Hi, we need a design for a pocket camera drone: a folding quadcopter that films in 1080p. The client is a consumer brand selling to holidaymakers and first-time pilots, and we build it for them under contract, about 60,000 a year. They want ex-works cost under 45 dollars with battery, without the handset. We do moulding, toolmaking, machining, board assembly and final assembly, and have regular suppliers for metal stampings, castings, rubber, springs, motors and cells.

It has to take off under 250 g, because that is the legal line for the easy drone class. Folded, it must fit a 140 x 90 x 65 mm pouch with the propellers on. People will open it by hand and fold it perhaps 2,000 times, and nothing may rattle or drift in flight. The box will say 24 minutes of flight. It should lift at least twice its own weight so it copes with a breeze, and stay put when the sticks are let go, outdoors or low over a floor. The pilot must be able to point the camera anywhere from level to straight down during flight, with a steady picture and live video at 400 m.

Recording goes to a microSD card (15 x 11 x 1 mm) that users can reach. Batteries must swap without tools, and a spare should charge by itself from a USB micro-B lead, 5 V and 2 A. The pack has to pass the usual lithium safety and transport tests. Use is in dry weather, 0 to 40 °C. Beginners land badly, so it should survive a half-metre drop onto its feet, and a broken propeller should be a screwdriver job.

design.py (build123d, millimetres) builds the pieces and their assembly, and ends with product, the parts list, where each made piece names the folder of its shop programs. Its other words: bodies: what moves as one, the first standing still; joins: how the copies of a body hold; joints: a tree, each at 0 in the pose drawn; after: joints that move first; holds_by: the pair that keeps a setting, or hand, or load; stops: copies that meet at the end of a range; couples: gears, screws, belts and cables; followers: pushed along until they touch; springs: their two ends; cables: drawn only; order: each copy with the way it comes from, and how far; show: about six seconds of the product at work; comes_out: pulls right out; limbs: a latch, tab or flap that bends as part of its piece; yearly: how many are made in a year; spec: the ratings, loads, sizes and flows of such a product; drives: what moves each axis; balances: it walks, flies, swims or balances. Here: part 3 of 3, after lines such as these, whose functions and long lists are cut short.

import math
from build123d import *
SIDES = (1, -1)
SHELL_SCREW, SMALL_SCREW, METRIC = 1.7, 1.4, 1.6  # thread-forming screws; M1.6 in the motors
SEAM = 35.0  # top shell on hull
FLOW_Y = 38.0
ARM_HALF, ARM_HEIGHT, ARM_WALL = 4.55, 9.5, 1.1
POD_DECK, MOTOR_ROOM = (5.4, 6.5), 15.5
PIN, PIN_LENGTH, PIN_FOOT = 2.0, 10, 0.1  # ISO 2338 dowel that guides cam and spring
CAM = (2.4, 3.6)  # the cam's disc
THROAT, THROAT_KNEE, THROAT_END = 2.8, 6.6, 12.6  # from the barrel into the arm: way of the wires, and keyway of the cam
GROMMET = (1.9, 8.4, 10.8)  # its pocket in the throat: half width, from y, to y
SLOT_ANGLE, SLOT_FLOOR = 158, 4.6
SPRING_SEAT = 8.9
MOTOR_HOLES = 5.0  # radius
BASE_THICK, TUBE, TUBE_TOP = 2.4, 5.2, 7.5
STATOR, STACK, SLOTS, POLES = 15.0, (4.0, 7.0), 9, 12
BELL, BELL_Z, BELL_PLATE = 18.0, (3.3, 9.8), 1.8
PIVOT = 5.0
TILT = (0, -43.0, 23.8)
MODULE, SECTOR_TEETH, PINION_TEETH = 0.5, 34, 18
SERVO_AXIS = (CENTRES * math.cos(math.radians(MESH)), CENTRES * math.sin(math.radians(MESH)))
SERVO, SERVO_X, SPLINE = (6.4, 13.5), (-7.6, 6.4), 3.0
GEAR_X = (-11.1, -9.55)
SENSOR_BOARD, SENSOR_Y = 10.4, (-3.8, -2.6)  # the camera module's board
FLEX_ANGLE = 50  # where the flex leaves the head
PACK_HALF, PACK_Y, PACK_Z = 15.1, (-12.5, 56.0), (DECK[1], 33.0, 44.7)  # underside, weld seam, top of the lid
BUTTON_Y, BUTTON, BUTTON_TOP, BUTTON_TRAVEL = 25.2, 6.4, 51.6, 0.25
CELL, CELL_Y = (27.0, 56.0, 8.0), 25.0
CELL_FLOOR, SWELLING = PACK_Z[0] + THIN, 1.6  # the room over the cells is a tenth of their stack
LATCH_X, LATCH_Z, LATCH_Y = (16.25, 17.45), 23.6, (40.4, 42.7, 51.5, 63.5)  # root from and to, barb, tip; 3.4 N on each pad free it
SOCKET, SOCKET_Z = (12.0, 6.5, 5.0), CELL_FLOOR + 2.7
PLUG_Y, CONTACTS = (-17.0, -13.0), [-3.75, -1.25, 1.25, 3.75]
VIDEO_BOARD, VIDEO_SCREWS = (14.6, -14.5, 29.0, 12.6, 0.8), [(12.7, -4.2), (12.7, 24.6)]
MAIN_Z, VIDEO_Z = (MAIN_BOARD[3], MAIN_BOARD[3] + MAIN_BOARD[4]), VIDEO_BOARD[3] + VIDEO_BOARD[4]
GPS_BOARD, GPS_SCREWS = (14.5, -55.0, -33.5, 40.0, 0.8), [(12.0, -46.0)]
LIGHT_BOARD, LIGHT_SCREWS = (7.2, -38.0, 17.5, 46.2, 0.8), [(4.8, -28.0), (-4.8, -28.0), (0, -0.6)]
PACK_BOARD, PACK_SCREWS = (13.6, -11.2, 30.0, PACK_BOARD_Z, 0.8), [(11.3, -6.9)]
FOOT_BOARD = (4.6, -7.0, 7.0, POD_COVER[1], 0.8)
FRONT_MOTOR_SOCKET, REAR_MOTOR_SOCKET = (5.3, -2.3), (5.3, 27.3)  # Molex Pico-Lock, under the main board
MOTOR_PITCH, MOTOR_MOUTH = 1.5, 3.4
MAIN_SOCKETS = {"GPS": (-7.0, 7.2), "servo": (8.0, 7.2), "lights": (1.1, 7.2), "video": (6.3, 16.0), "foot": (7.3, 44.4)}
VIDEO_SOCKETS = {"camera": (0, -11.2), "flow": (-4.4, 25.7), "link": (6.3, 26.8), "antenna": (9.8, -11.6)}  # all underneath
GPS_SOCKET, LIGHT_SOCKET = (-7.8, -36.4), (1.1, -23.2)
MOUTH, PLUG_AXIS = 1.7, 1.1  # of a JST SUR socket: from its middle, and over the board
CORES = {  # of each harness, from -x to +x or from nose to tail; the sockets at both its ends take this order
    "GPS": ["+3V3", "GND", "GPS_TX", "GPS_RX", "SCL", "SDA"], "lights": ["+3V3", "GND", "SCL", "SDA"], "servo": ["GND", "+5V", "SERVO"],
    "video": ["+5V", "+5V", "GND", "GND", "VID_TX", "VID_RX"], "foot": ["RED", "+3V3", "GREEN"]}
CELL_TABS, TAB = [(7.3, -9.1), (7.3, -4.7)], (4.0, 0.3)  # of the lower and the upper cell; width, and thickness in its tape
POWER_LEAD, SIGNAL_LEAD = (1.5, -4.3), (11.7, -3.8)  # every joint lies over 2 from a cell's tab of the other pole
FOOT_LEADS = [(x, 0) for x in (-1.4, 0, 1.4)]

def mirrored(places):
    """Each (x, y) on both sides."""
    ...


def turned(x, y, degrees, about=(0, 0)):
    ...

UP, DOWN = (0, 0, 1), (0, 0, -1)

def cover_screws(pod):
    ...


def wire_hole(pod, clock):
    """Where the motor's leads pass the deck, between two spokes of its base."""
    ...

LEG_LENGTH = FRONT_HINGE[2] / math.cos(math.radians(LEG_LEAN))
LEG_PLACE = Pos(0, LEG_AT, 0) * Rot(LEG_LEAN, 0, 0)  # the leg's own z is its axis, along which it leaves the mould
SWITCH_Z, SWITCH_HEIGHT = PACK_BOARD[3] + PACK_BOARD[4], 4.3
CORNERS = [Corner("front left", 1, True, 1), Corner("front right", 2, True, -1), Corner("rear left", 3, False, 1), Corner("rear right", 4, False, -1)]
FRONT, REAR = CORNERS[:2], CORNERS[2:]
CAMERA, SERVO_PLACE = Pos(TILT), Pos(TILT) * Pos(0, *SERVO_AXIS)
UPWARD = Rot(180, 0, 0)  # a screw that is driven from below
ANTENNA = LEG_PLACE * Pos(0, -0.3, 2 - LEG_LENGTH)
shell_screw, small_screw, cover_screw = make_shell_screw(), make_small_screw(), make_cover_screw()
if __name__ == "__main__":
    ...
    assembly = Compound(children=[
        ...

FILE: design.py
        *[Pos(x, y, VIDEO_BOARD[3]) * UPWARD * small_screw for x, y in mirrored(VIDEO_SCREWS)],  # Board screw
        *[Pos(x, y, SWITCH_Z) * small_screw for x, y in mirrored(PACK_SCREWS)],  # Board screw
    ])

GREY, BLACK = "#3f414c plastic", "#262626 plastic"
MOTOR = "brushless outrunner motor 1503, 2500 KV, 7.6 V 8 W, shaft 1.5"  # the power is that of hovering; it takes 24 W at full thrust
SERVO_UNIT = "hobby servo 2 g class, 5 V, 180 deg, 0.015 N m"
SWITCH = "tactile switch 6 x 6 x 4.3, surface mount, 1.6 N"
CONNECTOR = "blade battery connector, 4 poles, 15 A"


def made(name, material, finish):
    return {name: {"folder": name.lower().replace(" ", "_"), "material": material, "finish": finish}}


def bought(name, what, material, finish, grams, **more):
    return {name: {"bought": what, "material": material, "finish": finish, "grams": grams, **more}}


def tapped(places, low, top):
    return [{"male": False, "d": METRIC, "pitch": 0.35, "from": [x, y, low], "to": [x, y, top]} for x, y in places]


def copies(name, *numbers):
    return [f"{name}-{n}" for n in numbers]


def pair(name, corner):
    """The two copies that each corner has of a piece."""
    return copies(name, 2 * corner.number - 1, 2 * corner.number)


def arm_of(c):
    return f"{c.name.capitalize()} arm-1"


def blades_of(c):
    return copies("Blade A" if c.hand > 0 else "Blade B", *((1, 2) if c.front else (3, 4)))


def stator_of(c):
    return [f"Motor {part}-{c.number}" for part in ("base", "stator", "winding")] + pair("Motor bearing", c)


def rotor_of(c):
    return [f"Motor {part}-{c.number}" for part in ("bell", "ring", "magnets", "washer", "clip")]


def under_pod(c):
    n = c.number if c.front else c.number - 2
    return [f"Antenna-{n}", f"Leg-{n}"] if c.front else [f"Foot board-{n}", f"Clear foot-{n}"]


def seat_of(c):
    return "Hull-1" if c.front else "Belly cover-1"


def xyz(place):
    return [round(v, 2) for v in place.position]


UP, DOWN, FORWARD, REARWARD, LEFT, RIGHT = [0, 0, 1], [0, 0, -1], [0, -1, 0], [0, 1, 0], [1, 0, 0], [-1, 0, 0]
HEAD = ["Camera case left-1", "Camera case right-1", "Camera window-1", "Camera module-1", "Tilt sector-1"]
PACK = ["Battery tray-1", "Battery lid with tail cap-1", "Cell-1", "Cell-2", "Cell pad-1", "Pack board-1", "Switch body-1", "Battery socket-1",
        *copies("Board screw", 14, 15)]
LATCH_TURN = 6
UNFOLDED = {f"{c.name} fold": c.swing for c in CORNERS}
BLADE_PLACES, BLADE_SWING = ("outer", "inner"), (94, -127.8)


def corner_bodies(c):
    return {
        f"{c.name} arm": [arm_of(c), f"{c.name.capitalize()} wire cover-1", *under_pod(c), *stator_of(c), *pair("Motor screw", c), *pair("Cover screw", c), f"Hinge spring-{c.number}",
                          f"Wire grommet-{c.number}"],
        f"{c.name} cam": [f"Hinge cam-{c.number}"],
        f"{c.name} rotor": [*rotor_of(c), f"Hub bar-{c.number}", *pair("Blade screw", c)],
        f"{c.name} outer blade": blades_of(c)[:1],
        f"{c.name} inner blade": blades_of(c)[1:]}


def spread(c):
    """The joint values at which that rotor flies."""
    return {f"{c.name} fold": c.swing, f"{c.name} outer pivot": c.opening(0), f"{c.name} inner pivot": c.opening(1)}


def pivot_ends(c, k):
    """Where a blade's trailing edge meets the motor, and where its leading edge meets the other blade."""
    return [round(c.opening(k) + c.hand * angle, 1) for angle in BLADE_SWING]


def corner_joints(c):
    pivots = [f"{c.name} {which} pivot" for which in BLADE_PLACES]
    return [
        {"name": f"{c.name} fold", "type": "hinge", "on": "frame", "moves": f"{c.name} arm", "at": c.in_barrel(0, 0, 5), "axis": UP,
         "range": sorted((0, c.swing)), "lifted": True, "holds_by": [f"Hinge cam-{c.number}", seat_of(c)]},
        {"name": f"{c.name} detent", "type": "slide", "on": f"{c.name} arm", "moves": f"{c.name} cam", "at": c.in_barrel(0, 0, CAM[0]), "axis": UP, "range": [0, 0.95]},
        {"name": f"{c.name} spin", "type": "hinge", "on": f"{c.name} arm", "moves": f"{c.name} rotor", "at": xyz(c.hub), "axis": UP, "after": {**UNFOLDED, **spread(c)}},
        *[{"name": pivots[k], "type": "hinge", "on": f"{c.name} rotor", "moves": f"{c.name} {which} blade", "at": xyz(c.pivots[k] * Pos(0, 0, 1.6)), "axis": UP,
           "range": sorted(pivot_ends(c, k)), "holds_by": "load", "after": {**UNFOLDED, pivots[1 - k]: c.opening(1 - k)}}
          for k, which in enumerate(BLADE_PLACES)]]


def put(names, way, travel):
    return {"put": names if isinstance(names, list) else [names], "from": way, "travel": travel}


def arm_group(c):
    """The arm is wired and given its motor and propeller on the bench; the leads go out through the sleeve's gap and are laid round the sleeve, then the crimped ones are latched into their plugs."""
    first, second = under_pod(c)
    if c.front:
        along_leg = [round(v, 4) for v in (c.cover * LEG_PLACE).z_axis.direction]
        foot = [{"group": f"{c.name} leg", "steps": [{"put": [second]}, put(first, along_leg, 38)]}, put(f"@{c.name} leg", DOWN, 12)]
    else:
        foot = [put(first, DOWN, 10), put(second, DOWN, 10)]
    return {"group": f"{c.name} arm", "steps": [
        {"put": [arm_of(c)]}, put(stator_of(c) + rotor_of(c), UP, 15), *foot, put(pair("Motor screw", c), DOWN, 45),
        put(f"Wire grommet-{c.number}", DOWN, 10), put(f"{c.name.capitalize()} wire cover-1", DOWN, 10), put(pair("Cover screw", c), DOWN, 10),
        put(blades_of(c)[1], UP, 12), put(blades_of(c)[0], UP, 12), put(f"Hub bar-{c.number}", UP, 10), put(pair("Blade screw", c), UP, 10)]}


def hang_arms(corners):
    numbers = [c.number for c in corners]
    hang = lambda c: {"put": [f"@{c.name} arm"], "path": [[0, 0, round(ARM_HEIGHT - c.journal_top - 0.1, 1)], [c.side * 40, 0, 0]]}
    return [*[step for c in corners for step in (arm_group(c), hang(c))],
            *[put(copies(f"Hinge {part}", *numbers), DOWN, 40) for part in ("pin", "spring", "cam")]]


BEND = 3.15  # radius of the cables' bends, in diameters
SHAFT_Y, UNDER_MAIN = -18.6, 14.65  # the cables drop in front of the battery plug, and run aft under the motors' sockets
SHAFT_LANES = {"GPS": -3.6, "lights": 1.1, "servo": 4.6, "antenna": 6.9, "phases": 8.8}
CORE_PITCH, PHASE_COLOURS = 0.8, ("black", "red", "white")  # phases A, B and C
CORE_COLOURS = {"+3V3": "red", "+5V": "red", "GND": "black", "SCL": "green", "SDA": "blue", "GPS_RX": "white", "VID_RX": "white", "GREEN": "green"}
PAST_BARREL = (14.9, -34.6)  # the front leads take a bight here, which lets the arm swing
LANE, WIRE_Z = 2.55, (5.05, 5.85, 6.65, 7.65)  # beside the bosses in the arm; heights in the barrel


def core_finish(net):
    return f"{CORE_COLOURS.get(net, 'yellow')} rubber"


def cable(d, finish, *runs):
    """Runs are (body, corners); each corner is rounded."""
    corners = [(body, Vector(*p)) for body, points in runs for p in points]
    ways = [(b - a).normalized() for (_, a), (_, b) in zip(corners, corners[1:])]
    stations = [(*corners[0], ways[0])]
    for (body, corner), before, after in zip(corners[1:], ways, ways[1:]):
        reach = BEND * d * math.tan(math.radians(before.get_angle(after)) / 2)
        stations += [(body, corner - before * reach, before), (body, corner + after * reach, after)]
    stations.append((*corners[-1], ways[-1]))
    return {"d": d, "finish": finish, "through": [[body, [round(v, 2) for v in p], [round(v, 3) for v in way]] for body, p, way in stations]}


def through_hinge(c, corners, lane, z):
    """From those corners in the pod along a lane (x, z) of the arm, through the grommet, round the spring's sleeve and out by the barrel's slot."""
    (_, near), (_, far) = cover_screws(c.pod)
    channel = [(lane[0], far + 2.5, lane[1]), (lane[0], near - 2.5, lane[1]), (0, THROAT_END + 1.2, z), (0, GROMMET[1] - 0.2, z)]
    barrel = [(1.15, 3.67), *[turned(0, 3.3, SLOT_ANGLE * k / 4) for k in (1, 2, 3)], turned(-1.15, 3.67, SLOT_ANGLE)]
    return [(f"{c.name} arm", [c.point(*p) for p in (*corners, *channel)] + [c.in_barrel(x, y, z) for x, y in barrel]),
            ("frame", [c.in_barrel(*turned(-0.4, 7.9 + c.inset / 4, SLOT_ANGLE), z)])]


def phase_wire(c, k):
    """Every motor has the same lead on the same pole; its driver sets the sense of turning."""
    x, y = wire_hole(c.pod, c.clock)
    x += 0.95 * c.hand * (k - 1)
    arm_run = through_hinge(c, [(x, y, POD_DECK[1] + STACK[0] - 0.8), (x, y, 3.8), (min(x, LANE), c.pod[1] - 11, 3.0 + 0.8 * k)], (LANE, WIRE_Z[k]), WIRE_Z[k])
    z, plug, pole, mouth = c.point(0, 0, WIRE_Z[k])[2], MAIN_Z[0] - PLUG_AXIS, abs(c.pole(k)), c.socket[1] + c.facing * MOTOR_MOUTH
    if c.front:
        lane = SHAFT_LANES["phases"] + 0.6 * (pole - FRONT_MOTOR_SOCKET[0])
        body_run = [(*PAST_BARREL, z), (lane, SHAFT_Y - 4, z), (lane, SHAFT_Y, z), (lane, SHAFT_Y, plug), (lane, SHAFT_Y + 3.6, plug), (pole, mouth - 3, plug)]
    else:
        body_run = [(15.0, 47.2, z), (12.4, 42.5, z - 0.9), (pole, mouth + 4.5, plug)]
    return cable(0.8, f"{PHASE_COLOURS[k]} rubber", *arm_run, ("frame", [(c.side * x, y, z) for x, y, z in (*body_run, (pole, mouth, plug))]))


def antenna_lead(c):
    place = c.root.inverse() * c.cover * ANTENNA
    top, bend = ((place * Pos(0, 0, z)).position for z in (27, LEG_LENGTH + 1.9))
    corners = [(c.hand * p.X, p.Y, p.Z) for p in (top, bend)] + [(c.pod[0] - 1.2, c.pod[1] - 4.5, 3.2), (0.6, c.pod[1] - 9.5, 2.8), (-1.6, c.pod[1] - 15, 3.4)]
    z, (x, y), lane, plug = c.point(0, 0, WIRE_Z[3])[2], VIDEO_SOCKETS["antenna"], SHAFT_LANES["antenna"], VIDEO_BOARD[3] - 1.8
    body_run = [(*PAST_BARREL, z), (lane, SHAFT_Y - 4, z), (lane, SHAFT_Y, z), (lane, SHAFT_Y, plug), (x, y, plug)]
    return cable(0.8, "grey rubber", *through_hinge(c, corners, (-LANE, 5.2), WIRE_Z[3]), ("frame", [(c.side * x, y, z) for x, y, z in body_run]))


def foot_wire(c, k):
    (x, y), step = c.pod, k - 1
    hole, low = x + c.hand * FOOT_LEADS[k][0], 4.55 + 0.3 * c.hand * step
    corners = [(hole, y, FOOT_BOARD[3] + FOOT_BOARD[4]), (hole, y, low), (x - 2.8, y - 2.4, low), (x - 2.8, y - 5.6, low), (-1.0, y - 11.5, low)]
    z, (sx, sy) = MAIN_Z[0] - PLUG_AXIS, MAIN_SOCKETS["foot"]
    body_run = [(15.5, sy + 1.5, z + 0.4 * step), (12.5, sy + CORE_PITCH * step, z), (sx + MOUTH, sy + CORE_PITCH * step, z)]
    arm_run = through_hinge(c, corners, (-LANE, 5.2 + 0.45 * step), WIRE_Z[3] + 0.4 * step)
    return cable(0.4, core_finish(CORES["foot"][k]), *arm_run, ("frame", [(c.side * x, y, z) for x, y, z in body_run]))


def harness(name, corners, turning=0):
    """Cores side by side across the aircraft; over the first corners, where the harness runs across, they lie one over the other."""
    steps = [CORE_PITCH * (k - (len(CORES[name]) - 1) / 2) for k in range(len(CORES[name]))]
    return [cable(0.5, core_finish(net), ("frame", [(x + step * (n > 0 or not turning), y, z - step * (n < turning)) for n, (x, y, z) in enumerate(corners)]))
            for step, net in zip(steps, CORES[name])]


def to_main_board(name, corners, turning=0):
    """From those corners down the shaft, to a socket under the main board."""
    (x, y), lane, high, plug = MAIN_SOCKETS[name], SHAFT_LANES[name], corners[-1][2], MAIN_Z[0] - PLUG_AXIS
    return harness(name, [*corners, (lane, SHAFT_Y, high), (lane, SHAFT_Y, UNDER_MAIN), (lane, -14, UNDER_MAIN), (x, -4, UNDER_MAIN), (x, y - 5.8, UNDER_MAIN),
                          (x, y - 2.6, plug), (x, y - MOUTH, plug)], turning)


def body_cables():
    at_head = lambda y, z: (0, TILT[1] + y, TILT[2] + z)
    gps_z, light_z, servo_y = GPS_BOARD[3] - PLUG_AXIS, LIGHT_BOARD[3] - PLUG_AXIS, TILT[1] + SERVO_AXIS[0]
    (link_x, link_y), main_y, (flow_x, flow_y) = VIDEO_SOCKETS["link"], MAIN_SOCKETS["video"][1], VIDEO_SOCKETS["flow"]
    main_plug, video_plug, bight = MAIN_Z[0] - PLUG_AXIS, VIDEO_BOARD[3] - PLUG_AXIS - 0.05, VIDEO_BOARD[2] + 4
    fold_x, fold_y = -8.0, FLOW_Y + 10  # the downward camera's flex is folded here; it lets the belly cover come 25 off
    return [
        *to_main_board("GPS", [(GPS_SOCKET[0], GPS_SOCKET[1] + MOUTH, gps_z), (GPS_SOCKET[0], -32, gps_z), *[(SHAFT_LANES["GPS"], y, gps_z) for y in (-26, -23)]]),
        *to_main_board("lights", [(LIGHT_SOCKET[0], LIGHT_SOCKET[1] + MOUTH, light_z)]),
        *to_main_board("servo", [(SERVO_X[1], servo_y, 27.5), (9.3, servo_y, 27.5), (9.3, servo_y, 36.8), (SHAFT_LANES["servo"], -23, 36.8)], turning=2),
        *harness("video", [(link_x, main_y + MOUTH, main_plug), (link_x, main_y + 2.8, main_plug), (link_x, main_y + 6.4, UNDER_MAIN), (link_x, bight, UNDER_MAIN),
                           (link_x, bight, video_plug), (link_x, link_y + MOUTH, video_plug)]),
        cable(0.2, "copper", ("camera", [at_head(SENSOR_Y[1], 0), at_head(0, 0), at_head(*turned(8.2, 0, FLEX_ANGLE)), at_head(3.0, 7.5)]),
              ("frame", [at_head(-2.2, 7.5), at_head(-2.2, 9.3), at_head(7.4, 9.3), at_head(7.4, 11.8), (0, -19.5, SEAM + 0.6), (0, -19.5, video_plug),
                         (0, VIDEO_SOCKETS["camera"][1] - 2.3, video_plug)])),
        cable(0.2, "copper", ("frame", [(-4.1, FLOW_Y, 13.1), (fold_x, FLOW_Y, 13.1), (fold_x, fold_y, 13.1), (fold_x, fold_y, video_plug), (fold_x, FLOW_Y - 4, video_plug),
                                        (flow_x, flow_y + 4, video_plug), (flow_x, flow_y + 2.3, video_plug)]))]


def pack_cables():
    """The cells' flat tabs are sleeved in polyimide tape up to their slots in the board."""
    board, top, front = PACK_BOARD[3], SOCKET_Z + SOCKET[2] / 2, CELL_Y - CELL[1] / 2
    tabs = [cable(TAB[1], "#c8861e plastic", ("battery", [(s * x, front, z), (s * x, y, z), (s * x, y, board)]))
            for (x, y), z in zip(CELL_TABS, (CELL_FLOOR + 6, CELL_FLOOR + CELL[2] + 4)) for s in SIDES]
    power = [(CONTACTS[3], -9.0, top), (CONTACTS[3], -9.0, top + 5), (*POWER_LEAD, board - 3), (*POWER_LEAD, board)]
    signal = [(CONTACTS[2], -6.0, top), (CONTACTS[2], -6.0, top + 3.4), (6.0, SIGNAL_LEAD[1], top + 3.4), (*SIGNAL_LEAD, top + 3.4), (*SIGNAL_LEAD, board)]
    leads = [cable(d, f"{colour} rubber", ("battery", [(s * x, y, z) for x, y, z in corners]))
             for d, corners, colours in ((1.3, power, ("red", "black")), (0.6, signal, ("yellow", "white"))) for s, colour in zip(SIDES, colours)]
    return tabs + leads


product = {
    "name": "Folding camera quadcopter",
    "yearly": 60000,
    "balances": True,
    "pieces": {
        **made("Top shell", "PC-ABS", GREY), **made("Hull", "PC-ABS", GREY), **made("Belly cover", "PC-ABS", GREY),
        # the light strip is milky and the camera's window smoked; both let light through
        **made("Visor", "PC", "#161616 plastic"), **made("Light strip", "PC", "white plastic"), **made("Charge light guide", "PC", "clear"),
        **{k: v for c in CORNERS for part in ("arm", "wire cover") for k, v in made(f"{c.name.capitalize()} {part}", "PC-ABS", GREY).items()},
        **made("Leg", "PC-ABS", GREY), **made("Clear foot", "PC", "clear"),
        **made("Hinge cam", "acetal (POM)", "white plastic"), **made("Hinge spring", "spring steel", "phosphated steel"),
        **made("Blade A", "PA6-GF30", "#333333 plastic"), **made("Blade B", "PA6-GF30", "#333333 plastic"), **made("Hub bar", "PA6-GF30", "#333333 plastic"),
        **made("Camera case left", "ABS", "#4a4a4a plastic"), **made("Camera case right", "ABS", "#4a4a4a plastic"), **made("Camera window", "PC", "#111111 plastic"),
        **made("Camera bracket", "ABS", "#4a4a4a plastic"), **made("Bracket cheek", "ABS", "#4a4a4a plastic"),
        **made("Tilt sector", "acetal (POM)", BLACK), **made("Tilt pinion", "PA6", BLACK), **made("Damper", "silicone", "black rubber"),
        **made("Wire grommet", "silicone", "black rubber"),
        **made("Battery tray", "PC-ABS V0", BLACK), **made("Battery lid with tail cap", "PC-ABS V0", BLACK), **made("Power button", "ABS", GREY),
        **{k: v for name in ("Main", "Video", "GPS", "Light", "Pack", "Foot") for k, v in made(f"{name} board", "FR4", "green").items()},
        **made("Heat spreader", "aluminium 1050-H14", "aluminium"), **made("GPS shield", "copper", "copper"),
        **made("Thermal pad", "silicone", "grey rubber"), **made("Cell pad", "foam", "black foam"), **made("Barometer foam", "foam", "black foam"),
        **bought("Motor base", MOTOR, "aluminium", "black anodised", 0.7, threads=tapped([turned(MOTOR_HOLES, 0, 90 * k) for k in range(4)], 0, BASE_THICK)),
        **bought("Motor stator", MOTOR, "silicon steel", "#1c2420 paint", 2.0),
        **bought("Motor winding", MOTOR, "copper", "#4a2a18 paint", 1.8),
        **bought("Motor bearing", MOTOR, "bearing steel", "steel", 0.15),
        **bought("Motor bell", MOTOR, "aluminium and steel", "black anodised", 0.9, threads=tapped(mirrored([(PIVOT, 0)]), BELL_Z[1], BELL_Z[1] - BELL_PLATE)),
        **bought("Motor ring", MOTOR, "steel", "aluminium", 1.4),
        **bought("Motor magnets", MOTOR, "NdFeB", "nickel", 1.2),
        **bought("Motor washer", MOTOR, "brass", "brass", 0.0035), **bought("Motor clip", MOTOR, "steel", "blackened steel", 0.01),
        **bought("Servo case", SERVO_UNIT, "plastic", BLACK, 1.8), **bought("Servo output", SERVO_UNIT, "acetal", "white plastic", 0.05),
        **bought("Camera module", "camera module 1080p with lens of 60 deg across and flex, 3.3 V 0.3 W", "plastic", BLACK, 2.0),
        **bought("Flow camera", "VGA camera module with flex, 3.3 V 0.1 W", "plastic", BLACK, 0.8),
        **bought("GPS patch", "ceramic patch antenna 18 x 18 x 4, 1575 MHz", "ceramic", "#c9b48f plastic", 6.0),
        **bought("Antenna", "sleeve dipole antenna 5 GHz with coaxial lead", "brass", "brass", 0.6),
        **bought("Receiver antenna", "quarter-wave wire antenna 2.4 GHz, formed", "copper", "tin", 0.06),
        **bought("Video processor", "1080p camera processor chip with 64 MB of memory in its package, BGA 10 x 10, 0.9 W", "epoxy", BLACK, 0.3),
        **bought("Cell", "lithium polymer pouch cell 802756, 3.8 V, 1700 mAh, 10 C", "lithium polymer", "aluminium", 29.0),
        **bought("Battery socket", CONNECTOR + ", socket", "PA6 and copper alloy", BLACK, 0.9),
        **bought("Battery plug", CONNECTOR + ", plug", "PA6 and copper alloy", BLACK, 1.3),
        **bought("Switch body", SWITCH, "pa6", BLACK, 0.25), **bought("Switch button", SWITCH, "pom", "grey plastic", 0.025),
        "Hinge pin": {"bought": f"ISO2338 {PIN:g}x{PIN_LENGTH}"},
        "Shell screw": {"bought": "TAPPING 1.7x6", "finish": "blackened steel"},
        "Board screw": {"bought": "TAPPING 1.4x4"},
        "Cover screw": {"bought": "TAPPING 1.4x5", "finish": "blackened steel"},
        "Bracket screw": {"bought": "TAPPING 1.4x10", "finish": "blackened steel"},
        "Motor screw": {"bought": "ISO7045 M1.6x8", "finish": "blackened steel"},  # bought with a patch of thread lock
        **bought("Blade screw", "countersunk screw ISO 7046, M1.6 x 6, with thread lock", "steel", "blackened steel", 0.1,
                 threads=[{"male": True, "d": METRIC, "pitch": 0.35, "from": [0, 0, -0.7], "to": [0, 0, -6]}]),
    },
    "bodies": {
        "frame": ["Top shell-1"],
        **{name: members for c in CORNERS for name, members in corner_bodies(c).items()},
        "camera": HEAD, "servo output": ["Servo output-1", "Tilt pinion-1"],
        "battery": PACK, "button": ["Power button-1", "Switch button-1"],
    },
    "joins": [
        ["Camera case left-1", "Camera case right-1", "glue"], ["Camera window-1", "Camera case left-1", "glue"], ["Camera window-1", "Camera case right-1", "glue"],
        ["Camera module-1", "Camera case left-1", "glue"],
        # the gears drive by their flats and are shut in by the cheek; the press only takes out play
        ["Tilt sector-1", "Camera case right-1", "press"], ["Tilt pinion-1", "Servo output-1", "press"],
        *[[f"Damper-{n}", other, "snap"] for n in range(1, 5) for other in ("Hull-1", "Camera bracket-1" if n < 3 else "Bracket cheek-1")],
        ["Battery tray-1", "Battery lid with tail cap-1", "weld"],  # ultrasonic; the ridge that melts is not drawn
        # cells, pads, foam, spreader and shield are stuck on with double-sided tape
        ["Cell-1", "Battery tray-1", "glue"], ["Cell-2", "Cell-1", "glue"],
        ["Cell pad-1", "Cell-2", "glue"], ["Switch body-1", "Pack board-1", "solder"], ["Battery socket-1", "Battery tray-1", "glue"],
        ["Battery plug-1", "Main board-1", "solder"], ["Receiver antenna-1", "Main board-1", "solder"], ["Barometer foam-1", "Hull-1", "glue"],
        ["Video processor-1", "Video board-1", "solder"], ["Thermal pad-1", "Heat spreader-1", "glue"], ["Heat spreader-1", "Belly cover-1", "glue"],
        ["Flow camera-1", "Belly cover-1", "glue"], ["GPS patch-1", "GPS board-1", "solder"], ["GPS shield-1", "Hull-1", "glue"],
        ["Antenna-1", "Leg-1", "glue"], ["Antenna-2", "Leg-2", "glue"],
    ],
    "joints": [
        *[joint for c in CORNERS for joint in corner_joints(c)],
        {"name": "camera tilt", "type": "hinge", "on": "frame", "moves": "camera", "at": list(TILT), "axis": LEFT, "range": [0, 90]},
        {"name": "servo turn", "type": "hinge", "on": "frame", "moves": "servo output", "at": xyz(SERVO_PLACE * Pos(GEAR_X[1], 0, 0)), "axis": LEFT},
        {"name": "battery slide", "type": "slide", "on": "frame", "moves": "battery", "at": [0, 20, PACK_Z[1]], "axis": REARWARD, "range": [0, 70],
         "comes_out": True, "after": {"left latch": LATCH_TURN, "right latch": -LATCH_TURN}, "holds_by": ["Battery tray-1", "Hull-1"]},
        {"name": "button press", "type": "slide", "on": "battery", "moves": "button", "at": [0, BUTTON_Y, BUTTON_TOP], "axis": DOWN, "range": [0, BUTTON_TRAVEL],
         "holds_by": ["Switch body-1", "Switch button-1"]},
    ],
    "limbs": [{"name": f"{name} latch", "of": "Battery tray-1", "at": [s * sum(LATCH_X) / 2, LATCH_Y[1], PACK_Z[1]], "axis": UP, "range": sorted((0, s * LATCH_TURN)),
               "box": [[min(s * 16, s * 19), LATCH_Y[1] + 0.5, LATCH_Z - 0.5], [max(s * 16, s * 19), LATCH_Y[3] + 0.5, PACK_Z[1] + 0.5]]} for name, s in (("left", 1), ("right", -1))],
    "stops": [
        *[{"joint": f"{c.name} fold", "at": end, "between": [arm_of(c), "Top shell-1" if c.front else seat_of(c)]} for c in CORNERS for end in (0, c.swing)],
        *[{"joint": f"{c.name} {which} pivot", "at": end, "between": [blades_of(c)[k], other]} for c in CORNERS for k, which in enumerate(BLADE_PLACES)
          for end, other in zip(pivot_ends(c, k), (f"Motor ring-{c.number}", blades_of(c)[1 - k]))],
    ],
    "couples": [{"follows": "servo turn", "drive": "camera tilt", "ratio": -SECTOR_TEETH / PINION_TEETH, "between": ["Tilt pinion-1", "Tilt sector-1"]}],
    "followers": [{"joint": f"{c.name} detent", "between": [f"Hinge cam-{c.number}", seat_of(c)], "toward": -1} for c in CORNERS],
    "springs": [{"copy": f"Hinge spring-{c.number}", "from": [f"{c.name} cam", c.in_barrel(0, 0, CAM[1])], "to": [f"{c.name} arm", c.in_barrel(0, 0, SPRING_SEAT)]} for c in CORNERS],
    "drives": [
        *[{"joint": f"{c.name} spin", "by": [f"Motor stator-{c.number}", f"Motor bell-{c.number}"], "rated": 0.0055, "peak": 0.012, "speed": 84000} for c in CORNERS],
        {"joint": "camera tilt", "by": ["Servo case-1", "Servo output-1"], "rated": 0.008, "peak": 0.02, "speed": 30},
    ],
    # Rails: 7.6 V, 12 A at most, from two cells through the pack board's protection switch, which a sense resistor opens at 14.2 A, and the blade connector;
    #   the cells are soldered in, and the pack enters its bay one way only;
    #   5 V, 2 A from the main board's step-down converter; 3.3 V, 0.6 A from its regulator; 3.3, 1.8 and 1.1 V from the video board's converters.
    # Rotor motors 1 to 4: one sensorless three-phase driver each on the main board, set to 2.8 A of supply, by three 26 AWG leads through arm and hinge to a keyed plug.
    #   Black, red and white are A, B and C in all four plugs, which turns a motor clockwise; the drivers of the B rotors are strapped to run the other way.
    #   The controller sets each driver up over I2C, and reads its speed and fault lines; switched off, the drivers sleep on 5 uA each.
    # Tilt servo: 5 V and a pulse line, 3-core harness. GPS and compass: 6-core harness. Top lights: 4-core harness. Foot lights: 3-core harness in each rear arm.
    # Video board: 5 V on two cores each way and a serial line, 6-core harness; both cameras by flex; the antennas in the legs by coaxial leads in the front arms.
    # Inertial sensor, barometer and 2.4 GHz receiver sit on the main board. The pack's thermistor and the power button reach it by the connector's inner poles;
    #   when the button is held, or the handset says stop, the controller raises the drivers' off line, which is also high while it is reset.
    "cables": [*[phase_wire(c, k) for c in CORNERS for k in range(3)], *map(antenna_lead, FRONT), *[foot_wire(c, k) for c in REAR for k in range(3)],
               *body_cables(), *pack_cables()],
    "order": [
        {"put": ["Top shell-1"]},
        put(["Light strip-1", "Charge light guide-1"], DOWN, 40), put("Light board-1", DOWN, 40), put(copies("Board screw", 1, 2, 3), DOWN, 40),
        *hang_arms(FRONT),
        {"group": "head", "steps": [
            {"put": ["Camera case left-1"]}, put("Camera module-1", RIGHT, 15), put("Camera case right-1", RIGHT, 15), put("Camera window-1", FORWARD, 5),
            put("Tilt sector-1", RIGHT, 8)]},
        {"group": "camera", "steps": [
            {"put": ["Camera bracket-1"]}, put(["Servo case-1", "Servo output-1"], RIGHT, 25), put("@head", RIGHT, 30), put("Tilt pinion-1", RIGHT, 8),
            put("Bracket cheek-1", RIGHT, 12), put(copies("Bracket screw", 1, 2), RIGHT, 15), put(copies("Damper", 1, 2, 3, 4), UP, 8)]},
        {"group": "GPS", "steps": [{"put": ["GPS board-1"]}, put("GPS patch-1", UP, 8)]},
        # the dampers are pulled through the open nose floor; all leads of the nose then go down the shaft and hang out of the open belly
        {"group": "hull", "steps": [
            {"put": ["Hull-1"]}, put("@camera", DOWN, 40), put(["GPS shield-1", "Visor-1"], UP, 15), put("@GPS", UP, 15), put(copies("Board screw", 4, 5), UP, 10),
            put("Barometer foam-1", DOWN, 20)]},
        put("@hull", DOWN, 50), put(copies("Shell screw", 1, 2, 9, 10), DOWN, 35),
        # every socket faces the open belly: the main board's are plugged before the video board goes in, and that board's before the belly cover
        {"group": "flight controller", "steps": [{"put": ["Main board-1"]}, put("Battery plug-1", UP, 8), put("Receiver antenna-1", DOWN, 8)]},
        put("@flight controller", DOWN, 25), put(copies("Board screw", 6, 7, 8, 9), DOWN, 20),
        *hang_arms(REAR),
        {"group": "video", "steps": [{"put": ["Video board-1"]}, put("Video processor-1", DOWN, 5)]},
        put("@video", DOWN, 15), put(copies("Board screw", 10, 11, 12, 13), DOWN, 15),
        {"group": "belly", "steps": [{"put": ["Belly cover-1"]}, put(["Heat spreader-1", "Flow camera-1"], UP, 12), put("Thermal pad-1", UP, 10)]},
        put("@belly", DOWN, 25), put(copies("Shell screw", 3, 4, 5, 6, 7, 8), DOWN, 25),
        {"group": "pack electronics", "steps": [{"put": ["Pack board-1"]}, put(["Switch body-1", "Switch button-1"], UP, 8)]},
        {"group": "battery", "steps": [
            {"put": ["Battery tray-1"]}, put(["Battery socket-1", "Cell-1"], UP, 15), put("Cell-2", UP, 15), put("Cell pad-1", UP, 5),
            put("@pack electronics", UP, 8), put(copies("Board screw", 14, 15), UP, 10), put("Power button-1", UP, 5), put("Battery lid with tail cap-1", UP, 25)]},
        put("@battery", REARWARD, 75),
    ],
    "show": [
        {"move": {f"{c.name} fold": c.swing for c in FRONT}, "seconds": 1},
        {"move": {f"{c.name} fold": c.swing for c in REAR}, "seconds": 1},
        {"move": {name: value for c in CORNERS for name, value in spread(c).items()}, "seconds": 0.7},
        {"light": True, "seconds": 0.3},
        {"move": {**{f"{c.name} spin": -c.hand * 1080 for c in CORNERS}, "camera tilt": 90}, "seconds": 2, "steady": True},
        {"move": {**{f"{c.name} spin": -c.hand * 1800 for c in CORNERS}, "camera tilt": 0}, "seconds": 1.3, "steady": True},
    ],
    "spec": {"size": [None, None, 55], "grams": 215, "volts": 7.6, "watts": 32, "run_hours": 0.4,
             "loads": [{"on": f"Hub bar-{c.number}", "newtons": 1.4, "way": UP} for c in CORNERS]},  # full thrust, at 14,000 rpm; the drivers stop at 1.25 N, and it hovers at 8,700
}
